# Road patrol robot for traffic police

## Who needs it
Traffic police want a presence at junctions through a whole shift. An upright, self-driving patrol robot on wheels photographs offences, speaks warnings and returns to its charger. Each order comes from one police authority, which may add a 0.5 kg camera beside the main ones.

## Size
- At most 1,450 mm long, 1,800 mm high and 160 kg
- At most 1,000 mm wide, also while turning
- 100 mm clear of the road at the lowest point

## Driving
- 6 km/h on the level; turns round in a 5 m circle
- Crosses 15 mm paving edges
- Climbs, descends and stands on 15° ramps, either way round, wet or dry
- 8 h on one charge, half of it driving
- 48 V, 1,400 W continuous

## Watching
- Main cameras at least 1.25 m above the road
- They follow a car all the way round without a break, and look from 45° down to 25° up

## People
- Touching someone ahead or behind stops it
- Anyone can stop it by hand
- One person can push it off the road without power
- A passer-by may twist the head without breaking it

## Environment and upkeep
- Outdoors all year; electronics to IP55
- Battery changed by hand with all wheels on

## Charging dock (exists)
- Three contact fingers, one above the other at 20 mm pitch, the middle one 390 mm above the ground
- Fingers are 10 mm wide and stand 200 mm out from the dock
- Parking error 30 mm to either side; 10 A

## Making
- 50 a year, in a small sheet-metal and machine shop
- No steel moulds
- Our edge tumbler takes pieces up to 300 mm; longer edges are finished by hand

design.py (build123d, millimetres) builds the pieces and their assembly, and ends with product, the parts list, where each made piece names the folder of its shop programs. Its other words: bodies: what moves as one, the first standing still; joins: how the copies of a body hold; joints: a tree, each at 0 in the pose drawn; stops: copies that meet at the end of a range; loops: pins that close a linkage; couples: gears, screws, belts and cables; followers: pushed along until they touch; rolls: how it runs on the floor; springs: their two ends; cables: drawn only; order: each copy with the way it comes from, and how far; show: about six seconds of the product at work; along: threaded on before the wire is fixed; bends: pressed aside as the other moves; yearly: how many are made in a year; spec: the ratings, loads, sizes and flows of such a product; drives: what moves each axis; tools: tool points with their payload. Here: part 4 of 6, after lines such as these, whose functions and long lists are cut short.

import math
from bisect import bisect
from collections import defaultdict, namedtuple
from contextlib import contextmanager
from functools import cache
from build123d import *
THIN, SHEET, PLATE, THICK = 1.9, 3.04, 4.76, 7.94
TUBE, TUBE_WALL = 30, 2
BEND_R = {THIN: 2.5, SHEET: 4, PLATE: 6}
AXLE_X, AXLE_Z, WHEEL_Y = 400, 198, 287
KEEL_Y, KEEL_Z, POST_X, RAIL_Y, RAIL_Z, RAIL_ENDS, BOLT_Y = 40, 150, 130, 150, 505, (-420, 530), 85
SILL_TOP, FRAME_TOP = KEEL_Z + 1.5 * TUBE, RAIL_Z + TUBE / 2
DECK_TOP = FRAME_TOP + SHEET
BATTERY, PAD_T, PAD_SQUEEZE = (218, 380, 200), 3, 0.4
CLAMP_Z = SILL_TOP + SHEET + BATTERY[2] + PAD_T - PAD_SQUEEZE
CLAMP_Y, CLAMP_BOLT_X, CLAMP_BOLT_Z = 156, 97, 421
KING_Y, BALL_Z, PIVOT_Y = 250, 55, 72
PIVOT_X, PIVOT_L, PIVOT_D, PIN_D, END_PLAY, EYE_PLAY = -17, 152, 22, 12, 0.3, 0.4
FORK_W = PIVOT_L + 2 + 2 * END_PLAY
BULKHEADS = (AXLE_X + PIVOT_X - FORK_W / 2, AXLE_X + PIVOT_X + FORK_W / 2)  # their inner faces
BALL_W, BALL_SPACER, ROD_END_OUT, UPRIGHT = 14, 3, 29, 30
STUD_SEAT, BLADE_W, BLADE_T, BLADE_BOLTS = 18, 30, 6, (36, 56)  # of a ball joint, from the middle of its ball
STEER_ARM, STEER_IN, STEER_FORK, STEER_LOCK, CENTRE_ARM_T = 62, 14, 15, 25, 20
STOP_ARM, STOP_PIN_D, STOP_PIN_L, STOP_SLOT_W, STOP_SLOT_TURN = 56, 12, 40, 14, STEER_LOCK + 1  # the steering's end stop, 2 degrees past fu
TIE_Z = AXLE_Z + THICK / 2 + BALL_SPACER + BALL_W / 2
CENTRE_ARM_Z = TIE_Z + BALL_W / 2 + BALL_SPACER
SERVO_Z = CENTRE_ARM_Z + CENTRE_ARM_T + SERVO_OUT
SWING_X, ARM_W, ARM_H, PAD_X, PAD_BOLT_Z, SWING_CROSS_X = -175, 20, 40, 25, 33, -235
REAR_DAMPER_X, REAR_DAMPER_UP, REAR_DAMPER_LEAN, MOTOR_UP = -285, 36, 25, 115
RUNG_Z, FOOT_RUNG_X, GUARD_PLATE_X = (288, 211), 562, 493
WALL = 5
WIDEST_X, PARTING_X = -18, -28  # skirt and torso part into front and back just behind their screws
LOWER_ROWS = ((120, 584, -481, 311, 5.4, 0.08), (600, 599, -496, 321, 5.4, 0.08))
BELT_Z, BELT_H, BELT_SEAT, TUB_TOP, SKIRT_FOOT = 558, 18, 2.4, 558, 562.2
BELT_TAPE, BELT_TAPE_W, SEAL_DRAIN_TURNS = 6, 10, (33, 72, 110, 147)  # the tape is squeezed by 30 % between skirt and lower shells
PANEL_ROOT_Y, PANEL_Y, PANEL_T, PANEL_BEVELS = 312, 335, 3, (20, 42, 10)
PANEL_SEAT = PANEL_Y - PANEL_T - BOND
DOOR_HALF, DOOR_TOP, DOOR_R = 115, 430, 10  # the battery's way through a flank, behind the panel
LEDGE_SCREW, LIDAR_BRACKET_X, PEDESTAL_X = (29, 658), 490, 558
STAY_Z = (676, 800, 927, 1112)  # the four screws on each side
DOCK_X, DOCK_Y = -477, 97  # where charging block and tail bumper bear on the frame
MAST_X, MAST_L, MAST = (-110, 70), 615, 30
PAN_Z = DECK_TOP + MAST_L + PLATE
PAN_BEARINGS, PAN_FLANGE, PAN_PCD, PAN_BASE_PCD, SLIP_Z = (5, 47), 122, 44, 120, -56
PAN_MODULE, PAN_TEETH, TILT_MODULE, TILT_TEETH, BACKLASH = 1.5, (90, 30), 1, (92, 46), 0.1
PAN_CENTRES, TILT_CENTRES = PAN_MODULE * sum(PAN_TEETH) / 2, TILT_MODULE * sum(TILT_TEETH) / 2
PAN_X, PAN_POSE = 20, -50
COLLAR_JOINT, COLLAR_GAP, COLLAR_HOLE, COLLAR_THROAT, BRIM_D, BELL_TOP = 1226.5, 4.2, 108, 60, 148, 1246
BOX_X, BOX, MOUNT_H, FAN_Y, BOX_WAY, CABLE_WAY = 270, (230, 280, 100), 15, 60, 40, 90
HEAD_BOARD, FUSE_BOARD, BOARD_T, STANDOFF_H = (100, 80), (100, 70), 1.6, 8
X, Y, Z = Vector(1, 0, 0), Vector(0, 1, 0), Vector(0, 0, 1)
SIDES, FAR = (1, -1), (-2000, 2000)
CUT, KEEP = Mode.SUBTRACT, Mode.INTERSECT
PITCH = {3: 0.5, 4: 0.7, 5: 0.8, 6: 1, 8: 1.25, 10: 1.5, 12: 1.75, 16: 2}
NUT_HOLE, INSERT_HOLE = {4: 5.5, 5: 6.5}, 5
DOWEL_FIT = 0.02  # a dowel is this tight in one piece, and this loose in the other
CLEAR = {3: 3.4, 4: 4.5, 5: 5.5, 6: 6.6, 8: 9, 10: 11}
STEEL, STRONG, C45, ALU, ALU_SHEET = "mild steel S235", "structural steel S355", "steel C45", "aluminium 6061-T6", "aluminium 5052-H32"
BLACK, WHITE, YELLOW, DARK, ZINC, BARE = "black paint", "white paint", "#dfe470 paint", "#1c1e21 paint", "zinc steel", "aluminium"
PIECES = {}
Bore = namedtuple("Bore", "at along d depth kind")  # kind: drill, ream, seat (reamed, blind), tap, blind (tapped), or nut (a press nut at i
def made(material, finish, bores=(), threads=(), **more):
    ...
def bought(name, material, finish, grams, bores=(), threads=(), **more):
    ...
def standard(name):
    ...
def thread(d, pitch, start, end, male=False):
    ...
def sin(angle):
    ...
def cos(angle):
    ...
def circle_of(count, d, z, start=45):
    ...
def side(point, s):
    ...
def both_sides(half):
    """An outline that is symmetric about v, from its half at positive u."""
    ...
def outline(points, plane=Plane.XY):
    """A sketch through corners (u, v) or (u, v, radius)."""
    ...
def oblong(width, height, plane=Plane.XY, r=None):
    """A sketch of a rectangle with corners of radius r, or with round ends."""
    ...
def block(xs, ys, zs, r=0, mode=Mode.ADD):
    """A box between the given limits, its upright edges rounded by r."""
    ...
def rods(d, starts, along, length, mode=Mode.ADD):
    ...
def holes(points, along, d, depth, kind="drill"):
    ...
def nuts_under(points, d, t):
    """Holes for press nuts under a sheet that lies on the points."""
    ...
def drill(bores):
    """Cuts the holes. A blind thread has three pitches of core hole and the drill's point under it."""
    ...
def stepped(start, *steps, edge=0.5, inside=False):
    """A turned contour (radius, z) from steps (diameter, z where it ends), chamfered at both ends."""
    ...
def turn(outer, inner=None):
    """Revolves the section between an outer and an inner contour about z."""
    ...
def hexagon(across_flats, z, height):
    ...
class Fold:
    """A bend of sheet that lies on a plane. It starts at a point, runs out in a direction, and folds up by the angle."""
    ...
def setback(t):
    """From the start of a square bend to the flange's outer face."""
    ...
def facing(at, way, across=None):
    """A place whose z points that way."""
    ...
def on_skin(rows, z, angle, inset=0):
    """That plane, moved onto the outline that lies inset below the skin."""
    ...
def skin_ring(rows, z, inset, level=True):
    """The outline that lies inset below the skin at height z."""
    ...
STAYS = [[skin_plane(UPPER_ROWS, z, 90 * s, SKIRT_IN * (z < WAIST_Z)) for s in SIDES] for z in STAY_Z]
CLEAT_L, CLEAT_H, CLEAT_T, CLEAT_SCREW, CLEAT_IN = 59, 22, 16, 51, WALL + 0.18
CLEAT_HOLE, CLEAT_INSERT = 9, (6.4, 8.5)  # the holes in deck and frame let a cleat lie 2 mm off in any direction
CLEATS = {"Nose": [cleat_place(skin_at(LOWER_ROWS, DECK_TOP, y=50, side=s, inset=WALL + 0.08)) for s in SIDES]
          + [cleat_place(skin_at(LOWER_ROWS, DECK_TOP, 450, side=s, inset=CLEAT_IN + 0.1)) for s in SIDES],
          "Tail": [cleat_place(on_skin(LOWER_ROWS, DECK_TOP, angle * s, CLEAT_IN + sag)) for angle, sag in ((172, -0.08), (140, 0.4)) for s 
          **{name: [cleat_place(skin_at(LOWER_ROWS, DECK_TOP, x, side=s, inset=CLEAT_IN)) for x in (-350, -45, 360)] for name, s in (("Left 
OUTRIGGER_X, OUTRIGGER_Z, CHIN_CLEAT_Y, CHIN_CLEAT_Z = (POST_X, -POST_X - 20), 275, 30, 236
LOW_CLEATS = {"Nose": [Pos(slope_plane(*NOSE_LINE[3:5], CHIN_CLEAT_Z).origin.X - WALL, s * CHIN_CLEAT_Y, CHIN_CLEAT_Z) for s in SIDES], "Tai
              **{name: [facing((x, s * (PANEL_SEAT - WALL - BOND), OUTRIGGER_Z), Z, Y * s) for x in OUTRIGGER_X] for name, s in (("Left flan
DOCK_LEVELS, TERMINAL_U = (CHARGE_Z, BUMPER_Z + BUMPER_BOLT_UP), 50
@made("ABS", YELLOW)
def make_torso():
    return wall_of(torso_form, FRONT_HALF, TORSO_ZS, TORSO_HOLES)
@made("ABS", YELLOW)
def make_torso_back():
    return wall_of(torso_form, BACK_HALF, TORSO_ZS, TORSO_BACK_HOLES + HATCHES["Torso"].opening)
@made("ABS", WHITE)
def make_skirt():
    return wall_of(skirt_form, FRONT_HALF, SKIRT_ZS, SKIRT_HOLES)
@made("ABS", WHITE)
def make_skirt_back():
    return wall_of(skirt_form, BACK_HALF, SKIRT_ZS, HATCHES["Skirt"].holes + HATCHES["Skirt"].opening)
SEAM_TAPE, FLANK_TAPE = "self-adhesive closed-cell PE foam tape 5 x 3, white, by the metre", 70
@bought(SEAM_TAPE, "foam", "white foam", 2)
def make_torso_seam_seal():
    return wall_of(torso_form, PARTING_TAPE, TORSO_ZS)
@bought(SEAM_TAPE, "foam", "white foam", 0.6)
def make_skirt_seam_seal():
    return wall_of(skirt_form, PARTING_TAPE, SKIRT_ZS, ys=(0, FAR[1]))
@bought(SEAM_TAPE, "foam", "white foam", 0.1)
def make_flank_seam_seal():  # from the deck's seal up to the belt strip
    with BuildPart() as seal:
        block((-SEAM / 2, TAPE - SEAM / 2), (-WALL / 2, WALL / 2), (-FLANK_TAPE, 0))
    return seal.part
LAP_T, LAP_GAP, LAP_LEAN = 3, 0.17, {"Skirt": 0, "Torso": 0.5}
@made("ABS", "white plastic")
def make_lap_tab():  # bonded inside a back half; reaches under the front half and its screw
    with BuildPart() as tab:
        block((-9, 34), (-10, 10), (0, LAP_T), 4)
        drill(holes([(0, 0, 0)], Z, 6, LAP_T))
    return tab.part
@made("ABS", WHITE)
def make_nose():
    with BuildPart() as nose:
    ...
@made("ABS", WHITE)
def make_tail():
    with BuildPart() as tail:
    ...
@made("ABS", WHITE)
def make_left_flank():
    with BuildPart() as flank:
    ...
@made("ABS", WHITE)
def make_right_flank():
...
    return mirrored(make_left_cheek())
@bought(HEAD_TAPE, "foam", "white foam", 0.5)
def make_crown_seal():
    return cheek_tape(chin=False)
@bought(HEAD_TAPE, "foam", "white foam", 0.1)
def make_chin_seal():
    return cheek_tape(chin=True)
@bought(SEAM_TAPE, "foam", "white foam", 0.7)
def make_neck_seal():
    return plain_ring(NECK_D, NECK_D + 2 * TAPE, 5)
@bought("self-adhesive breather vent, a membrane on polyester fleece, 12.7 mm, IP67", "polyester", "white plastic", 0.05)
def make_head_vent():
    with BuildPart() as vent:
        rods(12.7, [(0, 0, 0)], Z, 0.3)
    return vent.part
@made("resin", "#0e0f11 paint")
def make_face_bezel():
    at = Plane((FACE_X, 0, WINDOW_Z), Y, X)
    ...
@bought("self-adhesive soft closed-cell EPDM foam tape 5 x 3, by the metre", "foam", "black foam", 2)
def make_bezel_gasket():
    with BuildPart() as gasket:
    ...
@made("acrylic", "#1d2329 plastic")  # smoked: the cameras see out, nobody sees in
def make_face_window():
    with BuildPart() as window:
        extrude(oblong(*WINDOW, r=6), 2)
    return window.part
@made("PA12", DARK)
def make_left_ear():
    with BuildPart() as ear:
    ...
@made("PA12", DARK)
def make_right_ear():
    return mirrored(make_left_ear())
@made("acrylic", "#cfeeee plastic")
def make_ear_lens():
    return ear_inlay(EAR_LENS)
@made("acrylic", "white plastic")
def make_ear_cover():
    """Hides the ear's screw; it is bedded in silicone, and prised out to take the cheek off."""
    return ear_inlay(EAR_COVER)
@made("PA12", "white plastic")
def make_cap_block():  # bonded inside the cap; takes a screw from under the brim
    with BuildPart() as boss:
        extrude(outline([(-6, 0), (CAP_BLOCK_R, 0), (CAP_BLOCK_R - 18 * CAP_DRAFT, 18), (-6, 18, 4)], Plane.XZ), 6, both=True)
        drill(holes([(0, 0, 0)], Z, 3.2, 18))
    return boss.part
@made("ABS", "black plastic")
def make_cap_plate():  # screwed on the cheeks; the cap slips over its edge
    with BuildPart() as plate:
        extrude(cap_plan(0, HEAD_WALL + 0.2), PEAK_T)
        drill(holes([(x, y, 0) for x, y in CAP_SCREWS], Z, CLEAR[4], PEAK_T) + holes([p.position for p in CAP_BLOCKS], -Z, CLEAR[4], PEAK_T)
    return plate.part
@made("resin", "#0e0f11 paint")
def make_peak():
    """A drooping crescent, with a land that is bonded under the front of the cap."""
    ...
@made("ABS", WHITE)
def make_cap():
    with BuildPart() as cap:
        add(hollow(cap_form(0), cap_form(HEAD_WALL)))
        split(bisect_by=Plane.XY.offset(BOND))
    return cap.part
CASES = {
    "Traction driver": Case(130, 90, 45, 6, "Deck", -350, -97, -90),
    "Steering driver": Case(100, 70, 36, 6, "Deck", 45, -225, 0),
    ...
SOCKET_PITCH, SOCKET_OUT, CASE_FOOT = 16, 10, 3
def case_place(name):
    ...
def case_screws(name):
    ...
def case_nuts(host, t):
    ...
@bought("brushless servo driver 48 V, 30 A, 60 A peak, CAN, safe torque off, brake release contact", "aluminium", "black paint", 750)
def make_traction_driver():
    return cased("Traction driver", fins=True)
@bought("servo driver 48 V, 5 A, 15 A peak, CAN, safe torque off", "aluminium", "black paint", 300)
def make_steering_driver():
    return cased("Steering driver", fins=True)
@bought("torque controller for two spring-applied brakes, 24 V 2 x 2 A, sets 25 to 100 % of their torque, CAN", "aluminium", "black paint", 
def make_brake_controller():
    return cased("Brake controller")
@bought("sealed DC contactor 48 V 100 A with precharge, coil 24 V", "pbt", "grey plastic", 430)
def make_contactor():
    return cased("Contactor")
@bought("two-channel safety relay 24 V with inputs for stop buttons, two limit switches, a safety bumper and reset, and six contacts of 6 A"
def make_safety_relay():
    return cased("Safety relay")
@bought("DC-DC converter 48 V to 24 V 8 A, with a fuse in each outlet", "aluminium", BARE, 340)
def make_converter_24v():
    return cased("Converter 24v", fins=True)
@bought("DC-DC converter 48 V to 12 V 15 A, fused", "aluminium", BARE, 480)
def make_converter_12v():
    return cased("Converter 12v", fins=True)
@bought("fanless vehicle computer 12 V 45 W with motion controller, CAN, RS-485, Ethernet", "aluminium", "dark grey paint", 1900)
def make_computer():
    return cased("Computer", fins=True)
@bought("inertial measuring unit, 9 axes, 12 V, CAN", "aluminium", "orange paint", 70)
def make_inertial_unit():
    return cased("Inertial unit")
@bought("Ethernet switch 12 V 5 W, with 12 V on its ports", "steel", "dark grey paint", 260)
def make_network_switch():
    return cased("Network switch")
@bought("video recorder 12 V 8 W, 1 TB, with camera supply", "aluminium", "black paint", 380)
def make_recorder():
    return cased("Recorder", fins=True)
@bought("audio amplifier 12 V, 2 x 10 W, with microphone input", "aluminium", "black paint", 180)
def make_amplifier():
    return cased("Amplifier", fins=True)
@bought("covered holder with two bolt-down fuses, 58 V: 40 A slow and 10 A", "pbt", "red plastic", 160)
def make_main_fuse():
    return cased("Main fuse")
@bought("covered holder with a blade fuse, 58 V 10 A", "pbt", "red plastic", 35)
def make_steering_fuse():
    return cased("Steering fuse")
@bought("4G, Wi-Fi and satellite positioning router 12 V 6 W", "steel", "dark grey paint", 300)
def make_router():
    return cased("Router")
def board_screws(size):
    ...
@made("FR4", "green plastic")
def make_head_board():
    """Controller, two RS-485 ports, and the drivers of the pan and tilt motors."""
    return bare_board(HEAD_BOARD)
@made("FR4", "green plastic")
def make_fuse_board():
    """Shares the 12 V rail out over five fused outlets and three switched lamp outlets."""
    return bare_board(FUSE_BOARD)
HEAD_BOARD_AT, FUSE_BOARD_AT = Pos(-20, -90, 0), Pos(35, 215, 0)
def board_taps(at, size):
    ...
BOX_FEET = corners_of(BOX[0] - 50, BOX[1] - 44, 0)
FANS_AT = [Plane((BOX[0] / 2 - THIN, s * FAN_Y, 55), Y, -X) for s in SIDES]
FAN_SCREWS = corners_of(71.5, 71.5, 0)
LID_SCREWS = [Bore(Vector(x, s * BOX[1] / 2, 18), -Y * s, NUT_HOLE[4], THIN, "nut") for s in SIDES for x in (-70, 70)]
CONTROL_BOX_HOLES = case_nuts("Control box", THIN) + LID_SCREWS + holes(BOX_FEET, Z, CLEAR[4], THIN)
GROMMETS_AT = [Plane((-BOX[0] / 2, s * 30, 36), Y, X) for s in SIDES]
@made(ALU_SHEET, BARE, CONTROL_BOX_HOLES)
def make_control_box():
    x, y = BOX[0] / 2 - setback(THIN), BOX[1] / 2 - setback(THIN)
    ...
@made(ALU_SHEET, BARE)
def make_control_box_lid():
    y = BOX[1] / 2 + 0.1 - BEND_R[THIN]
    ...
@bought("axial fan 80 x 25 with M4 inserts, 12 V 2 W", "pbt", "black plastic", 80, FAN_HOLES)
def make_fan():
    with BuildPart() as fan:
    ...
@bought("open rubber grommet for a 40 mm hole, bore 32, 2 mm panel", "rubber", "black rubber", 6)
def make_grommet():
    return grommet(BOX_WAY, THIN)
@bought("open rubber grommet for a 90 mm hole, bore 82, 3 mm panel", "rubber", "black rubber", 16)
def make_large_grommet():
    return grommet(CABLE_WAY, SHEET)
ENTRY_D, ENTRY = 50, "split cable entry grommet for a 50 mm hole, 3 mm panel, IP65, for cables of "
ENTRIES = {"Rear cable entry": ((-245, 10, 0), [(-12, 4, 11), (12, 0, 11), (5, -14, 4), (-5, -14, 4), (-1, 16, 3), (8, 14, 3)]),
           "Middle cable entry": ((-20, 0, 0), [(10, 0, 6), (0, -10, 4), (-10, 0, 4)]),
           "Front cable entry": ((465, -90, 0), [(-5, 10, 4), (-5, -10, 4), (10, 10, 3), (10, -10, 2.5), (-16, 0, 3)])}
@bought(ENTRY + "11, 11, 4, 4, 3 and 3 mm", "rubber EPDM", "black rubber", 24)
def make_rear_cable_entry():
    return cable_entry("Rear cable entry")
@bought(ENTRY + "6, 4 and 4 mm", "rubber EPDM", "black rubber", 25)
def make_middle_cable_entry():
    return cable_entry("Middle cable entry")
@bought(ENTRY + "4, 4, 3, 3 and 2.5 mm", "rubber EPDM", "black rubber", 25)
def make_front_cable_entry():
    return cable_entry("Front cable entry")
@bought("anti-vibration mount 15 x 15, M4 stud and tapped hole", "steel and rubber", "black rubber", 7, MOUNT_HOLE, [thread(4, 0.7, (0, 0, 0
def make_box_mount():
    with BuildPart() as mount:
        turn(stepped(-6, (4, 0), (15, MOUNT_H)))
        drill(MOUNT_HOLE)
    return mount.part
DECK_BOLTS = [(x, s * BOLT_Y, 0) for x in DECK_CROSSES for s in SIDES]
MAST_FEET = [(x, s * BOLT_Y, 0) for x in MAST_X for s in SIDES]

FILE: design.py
DECK_HOLES = [*case_nuts("Deck", SHEET), *board_taps(FUSE_BOARD_AT, FUSE_BOARD), *nuts_under([(BOX_X + x, y, 0) for x, y, _ in BOX_FEET], 4, SHEET),
              *nuts_under([(LIDAR_BRACKET_X + x, y, 0) for x, y, _ in LIDAR_FEET], 5, SHEET),
              *holes([(at * Pos(-CLEAT_SCREW, 0, -DECK_TOP)).position for places in CLEATS.values() for at in places], Z, CLEAT_HOLE, SHEET),
              *holes(DECK_BOLTS + MAST_FEET, Z, CLEAR[8], SHEET), *holes([at for at, _ in ENTRIES.values()], Z, ENTRY_D, SHEET)]


@made(ALU_SHEET, BARE, DECK_HOLES)
def make_deck():
    half = [(561, 225, 110), (363, 276, 900), (-66, 287, 2200), (-279, 270, 500), (-458, 195, 155)]
    with BuildPart() as deck:
        extrude(outline(half + [(x, -y, r) for x, y, r in half[::-1]]), SHEET)
        drill(DECK_HOLES)
    return deck.part


@bought("self-adhesive EPDM wiper seal, foot 8, lip 40 x 2, 3 m, joined to a ring", "rubber EPDM", "black rubber", 300)
def make_deck_seal():
    """Stuck under the deck's edge; its lip presses on the lower shells, and keeps the road's spray from the electrics.
    Notches punched in the lip, 23 mm below the deck, drain what runs down inside the shells."""
    ring = lambda inset, drop: Face(skin_ring(LOWER_ROWS, FRAME_TOP - drop, inset))
    edge, foot, drop, t = 36, 8, 23, 2.5
    with BuildPart() as seal:
        loft([ring(edge, 0), ring(WALL - 0.4, drop), ring(WALL - 0.4, drop + t)], ruled=True)
        loft([ring(edge, t), ring(WALL + 0.6, drop + t)], ruled=True, mode=CUT)
        extrude(ring(edge + foot, 0), 2 * t, both=True, mode=CUT)
        rods(8, [on_skin(LOWER_ROWS, FRAME_TOP - drop - 2 * t, s * angle, WALL + 1).origin for s in SIDES for angle in SEAL_DRAIN_TURNS], Z, drop, CUT)
    return seal.part


SLOT_LIP, MAST_PORT = 2.2, 6.8
MAST_SLOT = [(15, -4.1), (15 - SLOT_LIP, -4.1), (15 - SLOT_LIP, -8.2), (10, -8.2), (6, -4.2), (6, 4.2), (10, 8.2), (15 - SLOT_LIP, 8.2), (15 - SLOT_LIP, 4.1), (15, 4.1), (15, 14), (14, 15)]
MAST_SECTION = [(round(u * cos(a) - v * sin(a), 1), round(u * sin(a) + v * cos(a), 1)) for a in range(0, 360, 90) for u, v in MAST_SLOT]  # 30 x 30 profile, slot 8
MAST_HOLES = [h._replace(kind="tap") for h in tapped_ends(MAST_L, 8, 22)]


@made("aluminium 6063-T6", BARE, MAST_HOLES)
def make_mast_post():
    with BuildPart() as post:
        extrude(outline(MAST_SECTION), MAST_L / 2, both=True)
        Cylinder(MAST_PORT / 2, MAST_L, mode=CUT)
        drill(MAST_HOLES)
    return post.part


SLOT_NUT_HOLE = holes([(0, 0, 1)], -Z, 5, 5.5, "tap")


@bought("slide-in T-slot nut M5 for 30 x 30 profile, slot 8", "mild steel", ZINC, 7, SLOT_NUT_HOLE)
def make_slot_nut():
    with BuildPart() as nut:
        extrude(outline(both_sides([(5, -4.5), (7.5, -2), (7.5, 0), (3.9, 0), (3.9, 1)]), Plane.YZ), 8, both=True)
        drill(SLOT_NUT_HOLE)
    return nut.part


STAY_W, STAY_PAD, SHELF_DROP, SHELF_SCREW_Z = 26, 2, 24, -20
STAY_GAP = WALL + LAP_GAP + LAP_T + STAY_PAD - 0.2  # from the outside of a shell to its stay; the pad is squeezed
SHELF_Z = [z - SHELF_DROP for z in STAY_Z[:3]]
HEAD_PLATE_Z = PAN_Z - PLATE


def stay_nuts(k, level, t):
    return [Bore(p.origin - p.z_dir * STAY_GAP - Z * level, X.cross(X.cross(p.z_dir)).normalized(), NUT_HOLE[5], t, "nut") for p in STAYS[k]]


def stays(k, level, t):
    """Two arms that reach out to the shell and end in tabs which lie along it."""
    for s, h in zip(SIDES, stay_nuts(k, level, t)):
        up, lean = h.at.Z > 0, math.degrees(math.asin(-h.along.Z))
        centre_z = setback(t) if up else -BEND_R[t]
        end = abs(h.at.Y) + ((h.at.Z - centre_z) * sin(lean) - setback(t)) / cos(lean)
        block((h.at.X - STAY_W / 2, h.at.X + STAY_W / 2), (0, s * end), (0, t))
        fold = Fold((h.at.X, s * end), Y * s, lean + (90 if up else -90), t)
        fold.tab(STAY_W, fold.flat.to_local_coords(h.at).Y + 11)


SHELF_WAYS = holes([(WIDEST_X, 0, 0)], Z, CABLE_WAY, SHEET)
SHELF_HOLES = [stay_nuts(k, SHELF_Z[k], SHEET) + case_nuts(name, SHEET) for k, name in enumerate(("Lower shelf", "Middle shelf", "Upper shelf"))]
SHELF_HOLES[2] += board_taps(HEAD_BOARD_AT, HEAD_BOARD)
MAST_FACES = [(MAST_X[1] + MAST / 2, X), (MAST_X[0] - MAST / 2, -X)]


def shelf(k):
    web = BOLT_Y - MAST / 2 - 2
    with BuildPart() as sheet:
        block((MAST_X[0] + MAST / 2 + 2, MAST_X[1] - MAST / 2 - 2), (-135, 135), (0, SHEET), 6)
        block([x - way.X * BEND_R[SHEET] for x, way in MAST_FACES], (-web, web), (0, SHEET))
        stays(k, SHELF_Z[k], SHEET)
        for x, way in MAST_FACES:
            Fold((x - way.X * BEND_R[SHEET], 0), way, -90, SHEET).flange(both_sides([(web, 0), (web, 4), (BOLT_Y + 13, 4, 3), (BOLT_Y + 13, 28, 3)]))
            drill(holes([(x, s * BOLT_Y, SHELF_SCREW_Z) for s in SIDES], way, 5.8, SHEET))
        drill(SHELF_HOLES[k] + SHELF_WAYS)
    return sheet.part


@made(ALU_SHEET, BARE, SHELF_HOLES[0])
def make_lower_shelf():
    return shelf(0)


@made(ALU_SHEET, BARE, SHELF_HOLES[1])
def make_middle_shelf():
    return shelf(1)


@made(ALU_SHEET, BARE, SHELF_HOLES[2])
def make_upper_shelf():
    return shelf(2)


PAN_MOTOR_AT = Plane((PAN_X - PAN_CENTRES, 0, PAN_Z), X, -Z)
PAN_HOLES = [*holes(circle_of(4, PAN_BASE_PCD, 0), Z, CLEAR[6], PLATE), *holes([(0, 0, 0)], Z, 52.3, PLATE),
             *holes([(-PAN_CENTRES, 0, 0)], Z, PAN_MOTOR.boss + DOWEL_FIT, PLATE, "ream"),  # centres the gearbox by its boss
             *holes([h.at - X * PAN_CENTRES for h in PAN_MOTOR.screws] + [(y, x, 0) for x, y, _ in SLIP_BOLTS], Z, 4.8, PLATE),
             *holes(HOUSING_DOWELS + [(y, x, 0) for x, y, _ in SLIP_DOWELS], Z, 4 - DOWEL_FIT, PLATE, "ream")]
HEAD_PLATE_HOLES = [*stay_nuts(3, HEAD_PLATE_Z, PLATE), *holes(MAST_FEET, Z, CLEAR[8], PLATE), *[h._replace(at=h.at + X * PAN_X) for h in PAN_HOLES]]


@made(ALU_SHEET, BARE, HEAD_PLATE_HOLES)
def make_head_plate():
    with BuildPart() as plate:
        block((MAST_X[0] - 19, MAST_X[1] + 19), (-104, 104), (0, PLATE), 10)
        stays(3, HEAD_PLATE_Z, PLATE)
        drill(HEAD_PLATE_HOLES)
    return plate.part


@made("rubber EPDM", "black rubber")
def make_stay_pad():
    with BuildPart() as pad:
        rods(16, [(0, 0, 0)], Z, STAY_PAD)
        drill(holes([(0, 0, 0)], Z, CLEAR[5], STAY_PAD))
    return pad.part


# ==== Standard parts
HEADS = {"ISO4762": {3: 5.5, 4: 7, 5: 8.5, 6: 10, 8: 13, 10: 16}, "ISO7380": {3: 5.7, 4: 7.6, 5: 9.5, 6: 10.5, 8: 14}, "TAPPING": {2.9: 5.5, 3.9: 7.4}}
SCREW_KINDS = {"Cap screw": "ISO4762", "Button screw": "ISO7380", "Set screw": "ISO4026", "Tapping screw": "TAPPING"}


@cache
def make_screw(norm, d, length):
    """The face under the head lies on z = 0; the shank points to -z."""
    r, tip = d / 2, min(0.12 * d, 0.6)
    head = HEADS.get(norm, {}).get(d, d) / 2
    top = {"ISO4762": [(head, 0), (head, 0.9 * d), (head - 0.09 * d, d)], "ISO4026": [],
           "ISO7380": [(head, 0), (head, 0.08 * d), (0.9 * head, 0.22 * d), (0.42 * head, 0.55 * d)],
           "TAPPING": [(head, 0), (head, 0.48 * d), (0.66 * head, 0.83 * d)]}[norm]
    point = [(0.2 * r, -length), (r, 0.8 * d - length)] if norm == "TAPPING" else [(r - tip, -length), (r, tip - length)]
    with BuildPart() as screw:
        turn([*point, (r, 0), *top])
        with BuildSketch(Plane.XY.offset(top[-1][1] if top else 0)):
            RegularPolygon(d * {"ISO4762": 0.4, "ISO4026": 0.25}.get(norm, 0.31), 6, major_radius=False)
        extrude(amount=-d * (0.5 if norm == "ISO4762" else 0.33), mode=CUT)
    return screw.part


def lock_nut(d, flats, height, collar=0):
    with BuildPart() as nut:
        hexagon(flats, 0, height)
        revolve(outline([(0, 0), (flats / 2, 0), (flats / 2 + height * 0.6, height / 2), (flats / 2, height), (0, height)], Plane.XZ), Axis.Z, mode=KEEP)
        if collar:
            turn([(0.47 * flats, height), (0.4 * flats, height + collar)])
        rods(d, [(0, 0, 0)], Z, height + collar, CUT)
    return nut.part


def plain_ring(bore, d, height):
    with BuildPart() as ring:
        with BuildSketch():
            Circle(d / 2)
            Circle(bore / 2, mode=CUT)
        extrude(amount=height)
    return ring.part


def bearing_outer(bore, width):
    """The outer ring of a 47 mm bearing, with its balls and recessed seals."""
    with BuildPart() as ring:
        turn(stepped(0, (47, width), edge=0.3), [(20, 0), (20, 0.3), (bore / 2, 0.3), (bore / 2, width - 0.3), (20, width - 0.3), (20, width)])
    return ring.part


@standard("ISO10511 M4")
def make_nut_m4():
    return lock_nut(4, 7, 3.2, 1.8)


@bought("cap screw M5x20 with a captive washer 15 x 1, ISO 10644 L", "zinc steel", ZINC, 5.4, threads=[thread(5, PITCH[5], (0, 0, -19), (0, 0, 0), True)])
def make_washer_screw():
    with BuildPart() as screw:
        add(make_screw("ISO4762", 5, 20).moved(Pos(0, 0, 1)))
        rods(15, [(0, 0, 0)], Z, 1)
    return screw.part


@bought("button head screw with collar M4x10, collar 9.4 x 0.8", "zinc steel", ZINC, 1.7, threads=[thread(4, PITCH[4], (0, 0, -10), (0, 0, 0), True)])
def make_trunnion_screw():  # its collar shuts a trunnion's two pins in
    with BuildPart() as screw:
        add(make_screw("ISO7380", 4, 10))
        rods(9.4, [(0, 0, 0)], Z, 0.8)
    return screw.part


@bought("headed brass heat-set insert M5 x 9.5, head 9, for a 6.4 hole", "brass", "brass", 1.4, threads=[thread(5, PITCH[5], (0, 0, -CLEAT_INSERT[1]), (0, 0, 1))])
def make_headed_insert():
    hole, length = CLEAT_INSERT
    with BuildPart() as insert:
        turn(stepped(-length, (hole + 0.08, 0), (9, 1), edge=0.2), [(2.5, -length), (2.5, 1)])  # the knurl is drawn as its mean diameter
    return insert.part


NUT_COLLAR, NUT_BODY = 1.8, {4: 2.7, 5: 3.2}


def press_nut(d):
    """The hexagon stands on the sheet; the knurled collar cuts into the hole."""
    with BuildPart() as nut:
        hexagon(d + 3, 0, NUT_BODY[d])
        rods(NUT_HOLE[d] + 0.08, [(0, 0, 0)], -Z, NUT_COLLAR)  # the knurl is drawn as its mean diameter
        rods(d, [(0, 0, -NUT_COLLAR)], Z, NUT_COLLAR + NUT_BODY[d], CUT)
    return nut.part


@bought("knurled press-in nut M4 for sheet, hole 5.5, 4.5 high", "zinc steel", ZINC, 0.8, threads=[thread(4, PITCH[4], (0, 0, -NUT_COLLAR), (0, 0, NUT_BODY[4]))])
def make_press_nut_m4():
    return press_nut(4)


@bought("knurled press-in nut M5 for sheet, hole 6.5, 5 high", "zinc steel", ZINC, 1.1, threads=[thread(5, PITCH[5], (0, 0, -NUT_COLLAR), (0, 0, NUT_BODY[5]))])
def make_press_nut_m5():
    return press_nut(5)


@standard("ISO7040 M8")
def make_nut_m8():
    return lock_nut(8, 13, 6.8, 2.4)


@standard("ISO7040 M10")
def make_nut_m10():
    return lock_nut(10, 16, 8.4, 3)


@standard("ISO7040 M16")
def make_hub_nut():
    return lock_nut(16, 24, 14.8, 4.8)


@standard("ISO4035 M10")
def make_jam_nut():
    return lock_nut(10, 16, 5)


@standard("ISO4035 M12x1")
def make_switch_nut():
    return lock_nut(12, 18, 6)


@standard("ISO7089 M4")
def make_washer_m4():
    return plain_ring(4.3, 9, 0.8)


@bought("spring lock washer M4, DIN 127 B, 4.1 x 7.6 x 0.9", "zinc steel", ZINC, 0.19)
def make_spring_washer():
    return plain_ring(4.6, 7.6, 0.9)  # pressed flat and drawn without its split


@standard("ISO7089 M5")
def make_washer_m5():
    return plain_ring(5.3, 10, 1)


@standard("ISO7089 M6")
def make_washer_m6():
    return plain_ring(6.4, 12, 1.6)


@standard("ISO7089 M16")
def make_hub_washer():
    return plain_ring(17, 30, 3)


@standard("BEARING 6204")
def make_hub_bearing_inner():
    return plain_ring(20, 28.6, 14)


@standard("BEARING 6204")
def make_hub_bearing_outer():
    return bearing_outer(28.7, 14)


@standard("BEARING 6005")
def make_pan_bearing_inner():
    return plain_ring(25, 32, 12)


@standard("BEARING 6005")
def make_pan_bearing_outer():
    return bearing_outer(32.1, 12)


@bought("large or penny washer ISO7093 M6, 18 x 1.6, zinc steel", "zinc steel", ZINC, 2.8)
def make_end_washer():
    return plain_ring(6.4, 18, 1.6)


@bought("self-locking slotted round nut GUK M25x1.5, 39 x 10.5", "zinc steel", ZINC, 45, threads=[thread(25, 1.5, (0, 0, 0), (0, 0, PAN_NUT_H))])
def make_pan_nut():
    with BuildPart() as nut:
        add(plain_ring(25, 39, PAN_NUT_H))
        with PolarLocations(19.5, 4):
            Box(5, 5, 3 * PAN_NUT_H, mode=CUT)
    return nut.part


def dowel(d, length):
    with BuildPart() as pin:
        turn(stepped(0, (d, length), edge=d / 10))
    return pin.part


@standard("ISO2338 2.5x10")
def make_trunnion_dowel():
    return dowel(2.5, 10)


@standard("ISO2338 4x8")
def make_pan_dowel():
    return dowel(4, 8)


@standard("ISO2338 5x18")
def make_steering_dowel():
    return dowel(5, 18)


@standard(f"ISO2338 {STOP_PIN_D}x{STOP_PIN_L}")
def make_steering_stop_pin():
    return dowel(STOP_PIN_D, STOP_PIN_L)


def diamond_pin(d, length, head, land):
    """The second of a pair of dowels, with a shank ground to m6. Its head, ground to g6 beyond an undercut, is relieved along x, toward the first, so that both go in;
    its two lands clock the piece and bear the torque."""
    across, slope = d - 0.01, math.tan(math.radians(30))
    ridge = (land + math.sqrt(across ** 2 - land ** 2) * slope) / 2
    tip = ridge - d / 2 * slope
    with BuildPart() as pin:
        turn(stepped(0, (across, head), (0.84 * d, head + 0.4), (d, length), edge=d / 10))
        for s in SIDES:
            relief = [(s * ridge, 0), (s * tip, d / 2), (s * d, d / 2), (s * d, -d / 2), (s * tip, -d / 2)]
            extrude(outline(relief), head, dir=Z, mode=CUT)
    return pin.part


@bought("diamond locating pin, straight, 2.5 x 10, head 3 long, hardened steel", "steel", "steel", 0.34)
def make_trunnion_diamond_pin():
    return diamond_pin(2.5, 10, 3, 0.7)


@bought("diamond locating pin, straight, 5 x 18, head 8 long, hardened steel", "steel", "steel", 2.4)
def make_steering_diamond_pin():
    return diamond_pin(5, 18, 8, 1.5)


@standard("INSERT M4x4")
def make_heat_set_insert():
    with BuildPart() as insert:
        rods(INSERT_HOLE, [(0, 0, 0)], -Z, 4)
        rods(4, [(0, 0, 0)], -Z, 4, CUT)
    return insert.part


@standard("ORING 12x2.5")
def make_lidar_seal():
    with BuildPart() as ring:
        Torus(7.25, 1.25)
    return ring.part


@bought("bore circlip DIN 472 47 x 1.75, groove 49.5 x 1.85", "spring steel", "blackened spring steel", 6.5, flexible=True)
def make_circlip():
    with BuildPart() as clip:
        with BuildSketch():
            Circle(CIRCLIP_GROOVE / 2)
            with Locations((0, -0.9)):
                Circle(21.2, mode=CUT)
            with Locations((-6.3, -20.3), (6.3, -20.3)):
                Circle(3)
                Circle(1.25, mode=CUT)
            Rectangle(7.3, 50, align=(Align.CENTER, Align.MAX), mode=CUT)
        extrude(amount=1.75)
    return clip.part


def parallel_key(width, length, square=False):
    with BuildPart() as key:
        extrude(oblong(length, width, r=0 if square else None), width)
        chamfer(key.edges().filter_by(Plane.XY), 0.3)
    return key.part


@bought("square-ended parallel key DIN6885 B 5 x 5 x 25, steel C45", C45, "steel", 4.9)
def make_small_key():
    """Fills the straight of its keyseat: it drives the clutch plate, and ends short of the disc spring."""
    width, length = PAN_KEYSEAT[:2]
    return parallel_key(width, length - width, square=True)


@bought("parallel key DIN6885 A 6 x 6 x 32, steel C45", C45, "steel", 8.7)
def make_axle_key():
    return parallel_key(6, 32)


STANDOFF_HOLE = holes([(0, 0, STANDOFF_H)], -Z, 3, 6, "tap")


@bought("male-female hexagon standoff M3 x 8 + 6, 5.5 across flats, brass", "brass", "brass", 1.78, STANDOFF_HOLE, [thread(3, 0.5, (0, 0, -0.75), (0, 0, -6), True)])
def make_standoff():
    with BuildPart() as standoff:
        turn(stepped(0, (6.49, STANDOFF_H), edge=0.44))
        with BuildSketch():
            RegularPolygon(5.5 / 2, 6, major_radius=False, rotation=30)
        extrude(amount=STANDOFF_H, mode=KEEP)
        turn([(1.2, -6), (1.5, -5.7), (1.5, -0.75), (1.175, -0.75), (1.175, 0)])
        drill(STANDOFF_HOLE)
    return standoff.part


# ==== Where every copy goes, in the order of assembly
# Screws in metal threads are set with medium thread locker, unless they have a lock nut or the thread sits in plastic, which it would craze.
PLACES, BODIES, JOINS, ORDER = defaultdict(list), defaultdict(list, frame=[]), [], []
BENCHES = [(ORDER, "frame")]  # the steps being written, and the body that they build
HAND = {1: "left", -1: "right"}
HOME = Location()


def copies(piece, places, body=None):
    names = [f"{piece}-{len(PLACES[piece]) + k + 1}" for k in range(len(places))]
    PLACES[piece] += [Location(p) for p in places]
    BODIES[body or BENCHES[-1][1]] += names
    return names


def step(names, way=None):
    """way: the move that takes the copies off their place, or a list of such moves."""
    how = {} if way is None else {"path": [list(v) for v in way]} if isinstance(way, list) else {"from": list(way.normalized()), "travel": way.length}
    BENCHES[-1][0].append({"put": names, **how})


def join(names, others, how):
    JOINS.extend([a, b, how] for a in names for b in others)


def put(piece, places, way=None, to=(), how="weld", body=None):
    """Fits copies of a piece. A number as the way is a travel along each copy's own z; a function gives each its way from where it lies."""
    places = [Location(p) for p in (places if isinstance(places, list) else [places])]
    names = copies(piece, places, body)
    if isinstance(way, (int, float)):
        ways = defaultdict(list)
        for name, place in zip(names, places):
            ways[Plane(place).z_dir * way].append(name)
        for move, some in ways.items():
            step(some, move)
    elif callable(way):
        for name, place in zip(names, places):
            step([name], way(place.position))
    else:
        step(names, way)
    join(names, to, how)
    return names


def unit(parts, way):
    """Fits the parts (piece, place, body) of one bought unit together."""
    names = [copies(piece, [place], body)[0] for piece, place, body in parts]
    step(names, way)
    return names

def screws(kind, d, length, places, body=None, way=None, finish=ZINC):
    size = f"{'' if kind == 'Tapping screw' else 'M'}{d}x{length}"
    PIECES[f"{kind} {size}"] = {"bought": f"{SCREW_KINDS[kind]} {size}", "finish": finish}
    return put(f"{kind} {size}", places, way or length + 2, body=body)


def on(place, points, z=0, flip=False):
    """Places at points of a piece, lifted by z; flipped, they face down."""
    return [Location(place) * Pos(p[0], p[1], z) * Rot(180 * flip, 0, 0) for p in map(tuple, points)]


def washers(piece, t, places):
    """Lays washers, and gives the places on top of them."""
    put(piece, places, 15)
    return [p * Pos(0, 0, t) for p in places]


def bolts(d, length, grip, places, body=None, nut_way=None):
    screws("Cap screw", d, length, places, body)
    put(f"Nut m{d}", [on(p, [(0, 0)], -grip, True)[0] for p in places], nut_way or length - grip + 2, body=body)


@contextmanager
def bench(name, way, body="frame"):
    """What is fitted inside is built aside, and then brought in as one."""
    BENCHES.append(([], body))
    yield
    ORDER.append({"group": name, "steps": BENCHES.pop()[0]})
    step(["@" + name], way)


def put_sheet(piece, place, way, bores):
    """Presses the nuts into a sheet aside, and then fits it."""
    with bench(piece.lower(), way):
        sheet = put(piece, place)
        for d, hole in NUT_HOLE.items():
            if seats := [place * facing(h.at + h.along * h.depth, h.along) for h in bores if h.kind == "nut" and h.d == hole]:
                put(f"Press nut m{d}", seats, 6, sheet, "press")
    return sheet


def weld_frame():
    keels = put("Keel rail", [Pos(BULKHEADS[1] - KEEL_L / 2, s * KEEL_Y, KEEL_Z) for s in SIDES])
    across = lambda x, z: Pos(x, 0, z) * Rot(0, 0, 90)
    sills = put("Plain cross tube", [across(k * POST_X, KEEL_Z + TUBE) for k in SIDES], Z * 40, keels)
    put("Floor tray", Pos(0, 0, SILL_TOP), Z * 40, sills)
    rails = []
    for s in SIDES:
        posts = [put("Frame post", facing((k * POST_X, s * RAIL_Y, POST_Z), Y * s, Z), Z * 60, [sill])[0] for k, sill in zip(SIDES, sills)]
        for k, post in zip(SIDES, posts):
            put("Clamp lug", facing((k * CLAMP_BOLT_X, s * CLAMP_Y, CLAMP_BOLT_Z), -Y * s, Z * k * s), X * k * -20, [post])
        plates = put("Swing plate", [Plane.XZ.offset(y - s * RAIL_Y) for y in (TUBE / 2, -TUBE / 2 - PLATE)], -X * 40, posts[1:])
        for x, out, base in zip(OUTRIGGER_X, (0, PLATE), (posts[0], plates[s > 0])):
            put("Outrigger", facing((x, s * (RAIL_Y + TUBE / 2 + out), OUTRIGGER_Z - SHEET), Z, Y * s), Y * s * 20, [base])
        rails += put("Top rail", Pos(sum(RAIL_ENDS) / 2, s * RAIL_Y, RAIL_Z), Z * 40, posts)
    tops = put("Cross tube", [across(x, RAIL_Z) for x in (*DECK_CROSSES, *MAST_X)], Z * 40, rails)
    for tube, place in zip(tops, PLACES["Cross tube"]):
        put("Crush sleeve", on(place, [h.at for h in CROSS_HOLES if h.d == CRUSH_D], -TUBE / 2), 35, [tube])
    tower = put("Plain cross tube", across(FRONT_EYES[1].X, RAIL_Z), Z * 40, rails)
    put("Tower lug", [facing(side(FRONT_EYES[1], s) + X * x, X, -Y) for s in SIDES for x in (TUBE / 2, -TUBE / 2 - PLATE)], -Z * 40, tower)
    for at, base in zip(GRIPS_AT, (plates[-1:], tops[-1:])):
        put("Cable tab", at, Plane(at).y_dir * 20, base)
    main = put("Main bulkhead", Plane.YZ.offset(BULKHEADS[0] - PLATE), Z * 400, [*keels, tops[1]])
    front = put("Front bulkhead", Plane.YZ.offset(BULKHEADS[1]), X * 40, keels)
    put("Servo plate", Pos(AXLE_X, 0, SERVO_Z - PLATE), Y * 150, main + front)
    put("Guard fork", [facing(GUARD_PIVOT + Y * y, -Y, X) for y in (PIN_L / 2, -FORK_W / 2)], X * 40, front)
    put("Nose stay", Pos(0, 0, CHIN_CLEAT_Z - SHEET), X * 40, front)
    for s in SIDES:
        at = Plane.XZ.offset(-s * (DOCK_Y + DOCK_REACH) - SHEET / 2)
        put("Press nut m5", [facing((DOCK_X + SHEET, s * DOCK_Y, z), X) for z in DOCK_LEVELS], 6, put(f"{HAND[s].capitalize()} dock bracket", at, -Z * 20, tops[:1]), "press")


def fit_steering():
    servo, arm = Pos(AXLE_X, 0, SERVO_Z), Pos(AXLE_X, 0, CENTRE_ARM_Z)
    unit([("Steering servo", servo, None), ("Steering shaft", arm, "steering arm")], [Z * 35, X * 250])
    screws("Cap screw", 4, 12, on(servo, SERVO_SCREWS, -PLATE, True), way=lambda p: [-Z * 14, Y * math.copysign(150, p.Y)])
    with bench("centre arm", [-Z * 28, Y * 150], "steering arm"):
        lever = put("Centre arm", arm)
        for pin, place in zip(("Steering dowel", "Steering diamond pin"), on(arm, OUTPUT_DOWELS, CENTRE_ARM_T + DOWEL_OUT, True)):
            put(pin, place, -15, lever, "press")
        put("Steering stop pin", on(arm, STOP_PIN_SEAT, 0), 25, lever, "press")
    screws("Cap screw", 5, 30, on(arm, OUTPUT_SCREWS, 0, True), "steering arm")


def pivot_pin(piece, at, way, length):
    put(piece, facing(at, way), length + 5)
    screws("Cap screw", 6, 12, washers("End washer", 1.6, [facing(at + way * k * length / 2, way * k) for k in SIDES]))


def bushes(at, way, length, tube):
    put("Pivot bush", [facing(at + way * k * length / 2, way * k) for k in SIDES], 14, tube, "press")


def rod_end(at, shank, ball_body):
    """A rod end with its bore upright, screwed in along shank and locked by its nut."""
    place = facing(at, -shank, shank.cross(Z))
    put("Jam nut", place * Pos(0, 0, -ROD_END_OUT), 10)
    unit([("Rod end", place, None), ("Rod end ball", place, ball_body)], -shank * 30)


def wishbone(name, s, k):
    pivot = Vector(AXLE_X + PIVOT_X, s * PIVOT_Y, AXLE_Z + k * BALL_Z)
    with bench(name, Y * s * 60, name):
        plate = put("Wishbone plate", facing((AXLE_X, pivot.Y, pivot.Z - s * THICK / 2), Z * s, X))
        tube = put("Pivot tube", facing(pivot, X), -Y * s * 20, plate)
        if k > 0:
            put("Wishbone lug", [facing(side(FRONT_EYES[0], s) + X * x, X, Y) for x in (ARM_W / 2, -ARM_W / 2 - PLATE)], Z * 20, plate)
        bushes(pivot, X, PIVOT_L, tube)
    pivot_pin("Pivot pin", pivot, X, PIN_L)


def ball_bolt(at, way, length, body):
    """A spacer on each side of a rod end's ball, and the bolt through them, its head toward way."""
    put("Ball spacer", [facing(at + Z * k * BALL_W / 2, Z * k) for k in SIDES], -X * 20, body=body)
    screws("Cap screw", 10, length, facing(at + way * (BALL_W / 2 + BALL_SPACER), way), body)


def damper(name, eyes, pin, way, lower_body):
    along = (eyes[1] - eyes[0]).normalized()
    place = facing(eyes[0], along, pin.cross(along))
    unit([(f"Damper {part}", place, f"{name} {body}") for part, body in (("body", "damper"), ("rod", "piston"), ("buffer", "piston"), ("spring", "damper"))], way)
    for eye, width, length, body in ((eyes[1], TUBE, 50, "frame"), (eyes[0], ARM_W, 45, lower_body)):
        bolts(8, length, width + 2 * PLATE, [facing(eye + pin * (width / 2 + PLATE), pin)], body)


def hub_at(x, s):
    return facing((x, s * HUB_Y, AXLE_Z), Y * s, Z)


def hub_nut(hub, body):
    put("Hub washer", hub * Pos(0, 0, HUB_END), 30, body=body)
    put("Hub nut", hub * Pos(0, 0, HUB_END + 3), 30, body=body)


def fit_front_corner(s):
    knuckle, hub, centre = f"{HAND[s]} knuckle", hub_at(AXLE_X, s), Vector(AXLE_X, s * KING_Y, AXLE_Z)
    ends = [Vector(AXLE_X - STEER_ARM, s * y, TIE_Z) for y in (STEER_FORK, KING_Y - STEER_IN)]
    joints = {f"{HAND[s]} {level} wishbone": facing(centre + Z * k * BALL_Z, -Z * k, X * s * k) for k, level in zip(SIDES, ("upper", "lower"))}
    for k, name in zip(SIDES, joints):
        wishbone(name, s, k)
    with bench(f"{HAND[s]} tie rod", Y * s * 320, f"{HAND[s]} tie rod"):
        put("Tie rod", facing((ends[0] + ends[1]) / 2, Y))
        rod_end(ends[0], Y * s, "steering arm")
        rod_end(ends[1], -Y * s, knuckle)
    ball_bolt(ends[0], -Z, 35, "steering arm")
    with bench(knuckle, Y * s * 80, knuckle):
        upright = put("Knuckle", Pos(centre))
        put("Knuckle arm", facing(centre - Z * s * THICK / 2, Z * s, X), -X * 20, upright)
        put("Brake plate", hub, 20, upright)
        put("Spindle", hub, -110, upright, "press")
        for arm, at in joints.items():
            unit([("Ball joint stud", at, None), ("Ball joint housing", at, arm)], Plane(at).z_dir * -20)
    for arm, at in joints.items():
        bolts(8, 25, THICK + BLADE_T, on(at, [(0, b) for b in BLADE_BOLTS], -THICK / 2, True), arm)
    ball_bolt(ends[1], Z, 45, knuckle)
    put("Nut m10", facing((ends[1].X, ends[1].Y, AXLE_Z - THICK / 2), -Z), 20, body=knuckle)
    damper(f"{HAND[s]} front", [side(e, s) for e in FRONT_EYES], X, Y * s * 50 + Z * 15, f"{HAND[s]} upper wishbone")
    put("Hub inner spacer", hub, 80, body=knuckle)
    with bench(f"{HAND[s]} front hub", Y * s * 80, f"{HAND[s]} front wheel"):
        barrel = put("Front hub", hub)
        for z in HUB_BEARINGS:
            outer, _ = unit([("Hub bearing outer", hub * Pos(0, 0, z), None), ("Hub bearing inner", hub * Pos(0, 0, z), knuckle)], Y * s * 60)
            join([outer], barrel, "press")
            if z == HUB_BEARINGS[0]:
                put("Hub outer spacer", hub * Pos(0, 0, z + 14), 40)
                put("Hub inner spacer", hub * Pos(0, 0, z + 14), 40, body=knuckle)
        put("Circlip", hub * Pos(0, 0, HUB_END), 20, barrel, "snap")
        unit([("Wheel brake rotor", hub, None), ("Wheel brake", hub, knuckle)], Y * s * -30)
        screws("Cap screw", 5, 20, on(hub, BRAKE_ROTOR_SCREWS, BRAKE_ROTOR_Z, True))
    hub_nut(hub, knuckle)
    screws("Cap screw", 5, 12, on(hub, BRAKE_SCREWS, 0, True), knuckle, lambda p: [Y * s * -14, Z * math.copysign(150, p.Z - AXLE_Z)])


def fit_rear_axle():
    axle = Pos(-AXLE_X, 0, AXLE_Z)
    with bench("swing arm", [-X * 25 - Z * 70, -X * 60 - Z * 40], "swing arm"):
        cross = put("Swing cross tube", Pos(SWING_CROSS_X, 0, AXLE_Z) * Rot(0, 0, 90))
        for s in SIDES:
            pivot = Vector(SWING_X, s * RAIL_Y, AXLE_Z)
            arm = put("Swing arm", Pos(ARM_MID, pivot.Y, AXLE_Z), Y * s * 20, cross)
            put("Axle pad", facing((PAD_X - AXLE_X, pivot.Y, AXLE_Z), X, Y), -20, arm)
            put("Swing lug", [facing(side(REAR_EYES[0], s) + Y * k * ARM_W / 2, Y * k, -X * k) for k in SIDES], Z * 40, arm)
            bushes(pivot, Y, SLEEVE_L, put("Swing sleeve", facing(pivot, Y * s), 30, arm))
        unit([*[(piece, axle, None) for piece in ("Transaxle", "Drive motor", "Drive brake", "Drive encoder")],
              *[("Half shaft", hub_at(-AXLE_X, s), f"{HAND[s]} rear wheel") for s in SIDES]], -X * 80)
        screws("Cap screw", 8, 20, [axle * facing(h.at + X * PLATE, X) for h in TRANSAXLE_HOLES])
    for s in SIDES:
        pivot_pin("Swing pin", Vector(SWING_X, s * RAIL_Y, AXLE_Z), Y * s, SWING_PIN_L)
        damper(f"{HAND[s]} rear", [side(e, s) for e in REAR_EYES], Y * s, Vector(-cos(REAR_DAMPER_LEAN), 0, sin(REAR_DAMPER_LEAN)) * 40, "swing arm")


def fit_battery():
    """Through the door of a flank, as it is changed in service."""
    put("Battery", Pos(0, 0, SILL_TOP + SHEET), Y * 580)
    for s in SIDES:
        with bench(f"{HAND[s]} battery clamp", [Y * s * 60, -Z * 30, Y * s * 160]):
            clamp = put("Battery clamp", Pos(0, s * CLAMP_Y, CLAMP_Z) * Rot(0, 0, 90 - 90 * s))
            put("Battery pad", Pos(0, s * (BATTERY[1] / 2 - 12), CLAMP_Z - PAD_T), -Z * 30, clamp, "glue")
        put("Washer screw", [facing((k * CLAMP_BOLT_X, s * (CLAMP_Y + SHEET), CLAMP_BOLT_Z), Y * s) for k in SIDES], 210)


BOX_AT = Pos(BOX_X, 0, DECK_TOP + MOUNT_H)
SHELVES = ("Lower shelf", "Middle shelf", "Upper shelf")
HOSTS = {"Deck": Pos(0, 0, DECK_TOP), "Control box": BOX_AT * Pos(0, 0, THIN), **{name: Pos(0, 0, z + SHEET) for name, z in zip(SHELVES, SHELF_Z)}}
BOARDS = {"Fuse board": (HOSTS["Deck"] * FUSE_BOARD_AT, FUSE_BOARD), "Head board": (HOSTS["Upper shelf"] * HEAD_BOARD_AT, HEAD_BOARD)}


def fit_units(host):
    for name in [n for n, c in CASES.items() if c.host == host]:
        put(name, HOSTS[host] * case_place(name), 30)
        screws("Button screw", 4, 10, on(PLACES[name][0], case_screws(name), CASE_FOOT))


def fit_board(name):
    at, size = BOARDS[name]
    put("Standoff", on(at, board_screws(size)), 10)
    put(name, at * Pos(0, 0, STANDOFF_H), 20)
    screws("Button screw", 3, 6, on(at, board_screws(size), STANDOFF_H + BOARD_T))


def stay_pads(k, sheet):
    put("Stay pad", [p.offset(-STAY_GAP) for p in STAYS[k]], 10, sheet, "glue")


def fit_deck():
    for k, at in enumerate(GRIPS_AT):
        put("Cable grip", at, 15, [f"Cable tab-{k + 1}"], "snap")
    with bench("deck with seal", Z * 60):
        deck = put_sheet("Deck", Pos(0, 0, FRAME_TOP), None, DECK_HOLES)
        put("Deck seal", HOME, -20, deck, "glue")
    for name, (at, _) in ENTRIES.items():
        put(name, on(HOME, [at], FRAME_TOP), 20, deck, "snap")
    bolts(8, 45, TUBE + SHEET, on(HOSTS["Deck"], DECK_BOLTS), nut_way=lambda p: [-Z * (90 if p.X < 0 else 60), Y * 450])
    put("Mast post", on(HOSTS["Deck"], MAST_FEET, MAST_L / 2), 40)
    screws("Cap screw", 8, 50, on(HOME, MAST_FEET, FRAME_TOP - TUBE, True), way=lambda p: [-Z * 55, -X * p.X, Y * 400])
    fit_units("Deck")
    fit_board("Fuse board")
    put_sheet("Lidar bracket", HOSTS["Deck"] * Pos(LIDAR_BRACKET_X, 0, 0), Z * 20, LIDAR_BRACKET_HOLES)
    screws("Button screw", 5, 12, on(PLACES["Lidar bracket"][0], LIDAR_FEET, PLATE))
    put("Box mount", on(BOX_AT, BOX_FEET, -MOUNT_H), 10)
    with bench("control box with fans", Z * 30):
        box = put_sheet("Control box", BOX_AT, None, CONTROL_BOX_HOLES)
        put("Grommet", [BOX_AT * at.location for at in GROMMETS_AT], -20, box, "snap")
        for at in FANS_AT:
            put("Fan", BOX_AT * at.location, 20)
            screws("Button screw", 4, 8, on(BOX_AT * at.location, FAN_SCREWS, -THIN, True))
    screws("Button screw", 4, 6, on(BOX_AT, BOX_FEET, THIN))
    fit_units("Control box")
    put("Control box lid", BOX_AT * Pos(0, 0, BOX[2]), 110)
    screws("Button screw", 4, 8, [BOX_AT * facing(h.at - h.along * (THIN + 0.1), -h.along) for h in LID_SCREWS])
    for k, name in enumerate(SHELVES):
        seats = [facing((x, s * BOLT_Y, SHELF_Z[k] + SHELF_SCREW_Z), way, Z) for x, way in MAST_FACES for s in SIDES]
        lift = Z * (PAN_Z + 40 - SHELF_Z[k])
        put("Slot nut", [p * Pos(0, 0, -SLOT_LIP) for p in seats], lift)
        sheet = put_sheet(name, Pos(0, 0, SHELF_Z[k]), lift, SHELF_HOLES[k])
        stay_pads(k, sheet)
        put("Large grommet", Pos(WIDEST_X, 0, SHELF_Z[k]), 20, sheet, "snap")
        screws("Button screw", 5, 10, [p * Pos(0, 0, SHEET) for p in seats])
        fit_units(name)
    fit_board("Head board")


PAN_BASE, HEAD_AT = Pos(PAN_X, 0, PAN_Z), Pos(PAN_X, 0, 0) * Rot(0, 0, PAN_POSE)
AHEAD, LEFT = Plane(HEAD_AT).x_dir, Plane(HEAD_AT).y_dir  # of the head
SLIP_AT = PAN_BASE * Pos(0, 0, SLIP_Z - SHEET) * Rot(0, 0, 90)


def set_screw(d, length, place, hole, shaft_r, body):
    screws("Set screw", d, length, place * facing((shaft_r + length, 0, hole[0].at.Z), X), body)


def fit_pan_joint():
    shaft, motor = HEAD_AT * Pos(0, 0, PAN_Z), PAN_MOTOR_AT.location
    pinion = motor * Rot(0, 0, (PAN_POSE * PAN_TEETH[0] + 180) % 360 / PAN_TEETH[1] + 180)  # a tooth in a gap
    with bench("pan joint", Z * 100):
        plate = put_sheet("Head plate", Pos(0, 0, HEAD_PLATE_Z), None, HEAD_PLATE_HOLES)
        stay_pads(3, plate)
        put("Pan dowel", on(PAN_BASE, HOUSING_DOWELS, -PLATE) + on(PAN_BASE * Rot(0, 0, 90), SLIP_DOWELS, -8), 12, plate, "press")
        housing = put("Pan housing", PAN_BASE, 20)
        screws("Cap screw", 6, 12, on(PAN_BASE, circle_of(4, PAN_BASE_PCD, 0), -PLATE, True))
        for z in PAN_BEARINGS:
            outer, _ = unit([("Pan bearing outer", PAN_BASE * Pos(0, 0, z), None), ("Pan bearing inner", PAN_BASE * Pos(0, 0, z), "head")], Z * 70)
            join([outer], housing, "press")
            if z == PAN_BEARINGS[0]:
                put("Pan outer spacer", PAN_BASE * Pos(0, 0, z + 12), 60)
                put("Pan inner spacer", PAN_BASE * Pos(0, 0, z + 12), 60, body="head")
        put("Circlip", PAN_BASE * Pos(0, 0, PAN_TOP), 20, housing, "snap")
        with bench("neck collar", Z * 60):
            put("Collar seal", Pos(PAN_X, 0, COLLAR_JOINT + COLLAR_GAP - BELT_TAPE), -70, put("Neck collar", Pos(PAN_X, 0, 0)), "glue")
        screws("Button screw", 4, 10, [PAN_BASE * facing(Z * h.at.Z - h.along * COLLAR_SOCKET / 2, -h.along) for h in COLLAR_SCREWS])
        with bench("pan shaft", Z * 170, "head"):
            put("Shaft seal", Pos(PAN_X, 0, BELL_TOP), -170, put("Pan shaft", shaft), "press")
        unit([*[(piece, motor, None) for piece in ("Pan gearbox", "Pan motor", "Pan motor tags")], ("Pan motor shaft", pinion, "pan pinion")], Z * 30)
        screws("Button screw", 4, 10, on(motor, [h.at for h in PAN_MOTOR.screws], PLATE))
        put("Pan pinion", pinion, 20, body="pan pinion")
        set_screw(4, 6, pinion, PAN_PINION_HOLES, PAN_MOTOR.flat, "pan pinion")
        put("Small key", shaft * facing((PAN_KEYSEAT[2], 0, PAN_KEYSEAT[3]), X, Z), [AHEAD * 4, -Z * 50], body="head")
        for piece, z in (("Clutch hub", 0), ("Clutch lining", GEAR_FACE[1]), ("Pan gear", 0), ("Clutch lining", GEAR_FACE[0] - LINING_T), ("Clutch plate", CLUTCH_PLATE_Z),
                         ("Disc spring", CLUTCH_PLATE_Z - DISC_H), ("Pan nut", CLUTCH_PLATE_Z - DISC_H - PAN_NUT_H)):
            put(piece, shaft * Pos(0, 0, z), -70, body="head")
        put("Rotor sleeve", shaft * Pos(0, 0, SLIP_Z + 2), -20, ["Pan shaft-1"], "press", "head")
        ring = shaft * Pos(0, 0, SLIP_Z + 1)
        put("Pan encoder ring", ring, -20, body="head")
        set_screw(3, 5, ring, RING_SCREW, 10.99, "head")
        with bench("slip ring", -Z * 30):
            put_sheet("Slip ring bracket", SLIP_AT, None, SLIP_BRACKET_HOLES)
            unit([("Slip ring", SLIP_AT, None), ("Slip ring rotor", SLIP_AT, "head")], -Z * 20)
            screws("Button screw", 3, 6, on(SLIP_AT, SLIP_SCREWS, -2.5, True))
            put("Encoder reader", SLIP_AT * Pos(0, 0, SHEET), 20)
            screws("Button screw", 3, 16, on(SLIP_AT, READER_SCREWS, SHEET + 10))
        screws("Button screw", 4, 10, on(PAN_BASE * Rot(0, 0, 90), SLIP_BOLTS))
        join(["Slip ring rotor-1"], ["Rotor sleeve-1"], "press")
    screws("Cap screw", 8, 20, on(HOME, MAST_FEET, PAN_Z))


def bond(piece, places, way, shell):
    """Trim is glued for good. Lamps, cameras and sensors are bedded in silicone, which is cut to change them; both are listed as glue"""
    return put(piece, places, way, shell, "glue")


@contextmanager
def lower_shell(name, way, screw_way, low_cleat=None):
    """A shell of the lower body is fitted out aside, pushed on level, and screwed to deck and frame from below, so that it comes off by itself."""
    cleats = CLEATS[name] + LOW_CLEATS[name]
    with bench(name.lower(), way):
        shell = put(name, HOME)
        for k, at in enumerate(cleats):
            cleat = bond("Shell cleat" if k < len(CLEATS[name]) else low_cleat, at, Plane(at).x_dir * -10, shell)
            put("Headed insert", at * Pos(-CLEAT_SCREW, 0, CLEAT_T), 12, cleat, "press")
        yield shell
    put("Washer screw", [at * facing((-CLEAT_SCREW, 0, -SHEET), -Z) for at in cleats], screw_way)


def flank_seam(x, s):
    """The place of the tape on the edge of a flank."""
    top, low = [skin_ring(LOWER_ROWS, z, WALL / 2).intersect(Plane.YZ.offset(x)).vertices().sort_by(Axis.Y)[s > 0].center() for z in (TUB_TOP, TUB_TOP - FLANK_TAPE)]
    return facing(top, top - low, X * x)


def fit_side_panel(s):
    turned = Rot(0, 0, 90 - 90 * s)
    with bench(f"{HAND[s]} side panel", [-Z * 9, Y * s * 160]):
        panel = put("Side panel", Plane.XZ.offset(-s * (PANEL_Y - PANEL_T / 2) - PANEL_T / 2))
        bond("Panel hook", [facing((k * 80, s * PANEL_SEAT, DOOR_TOP), Z, Y * s) for k in SIDES], Y * s * -20, panel)
        bond("Panel foot", Pos(0, 0, SILL_TOP - THIN) * turned, Y * s * -20, panel)
    screws("Button screw", 5, 8, on(PLACES["Panel foot"][-1], FOOT_SCREWS, 0, True))


def fit_guard_rocker():
    switch = facing(GUARD_SWITCH_AT, X)
    with bench("guard switch", X * 70):
        unit([("Guard switch", switch, None), ("Guard switch plunger", switch, "guard plunger")], None)
        put("Switch nut", switch, 45)
    put("Switch nut", on(switch, [(0, 0)], -PLATE, True), [-X * 22, -Y * 100, X * 200])
    screws("Cap screw", 8, 12, facing(GUARD_SPRING_AT, X))
    put("Guard spring", facing(GUARD_SPRING_AT, X), 20)
    with bench("guard rocker", X * 60, "guard"):
        tube = put("Pivot tube", facing(GUARD_PIVOT, Y), Z * 20, put("Nose plate", Pos(GUARD_PLATE_X, 0, GUARD_PLATE_Z + THICK)))
        put("Guard lever", facing(GUARD_PIVOT - X * THICK / 2, X, Y), Z * 20, tube)
        bushes(GUARD_PIVOT, Y, PIVOT_L, tube)
        screws("Cap screw", 8, 12, facing(GUARD_SPRING_AT + X * GUARD_GAP, -X))
    pivot_pin("Pivot pin", GUARD_PIVOT, Y, PIN_L)


def fit_charging_strips(insulator):
    put("Heat set insert", [p for at in STRIPS_AT for p in on(at, STRIP_SCREWS)], 10, insulator, "press")
    put("Charging strip", STRIPS_AT, 10)
    screws("Button screw", 4, 6, [p for at in STRIPS_AT for p in on(at, STRIP_SCREWS, THIN)])
    screws("Button screw", 4, 30, [p for at in STRIPS_AT for p in on(at, STRIP_TERMINAL, THIN)])
    stack = [p * Rot(0, 0, 180) for at in STRIPS_AT for p in on(at, STRIP_TERMINAL, 0, True)]
    for piece, t in (("Terminal spacer", SPACER_L), ("Ring lug", LUG_T), ("Washer m4", 0.8), ("Spring washer", 0.9), ("Nut m4", 0)):
        put(piece, stack, 30)
        stack = [p * Pos(0, 0, t) for p in stack]
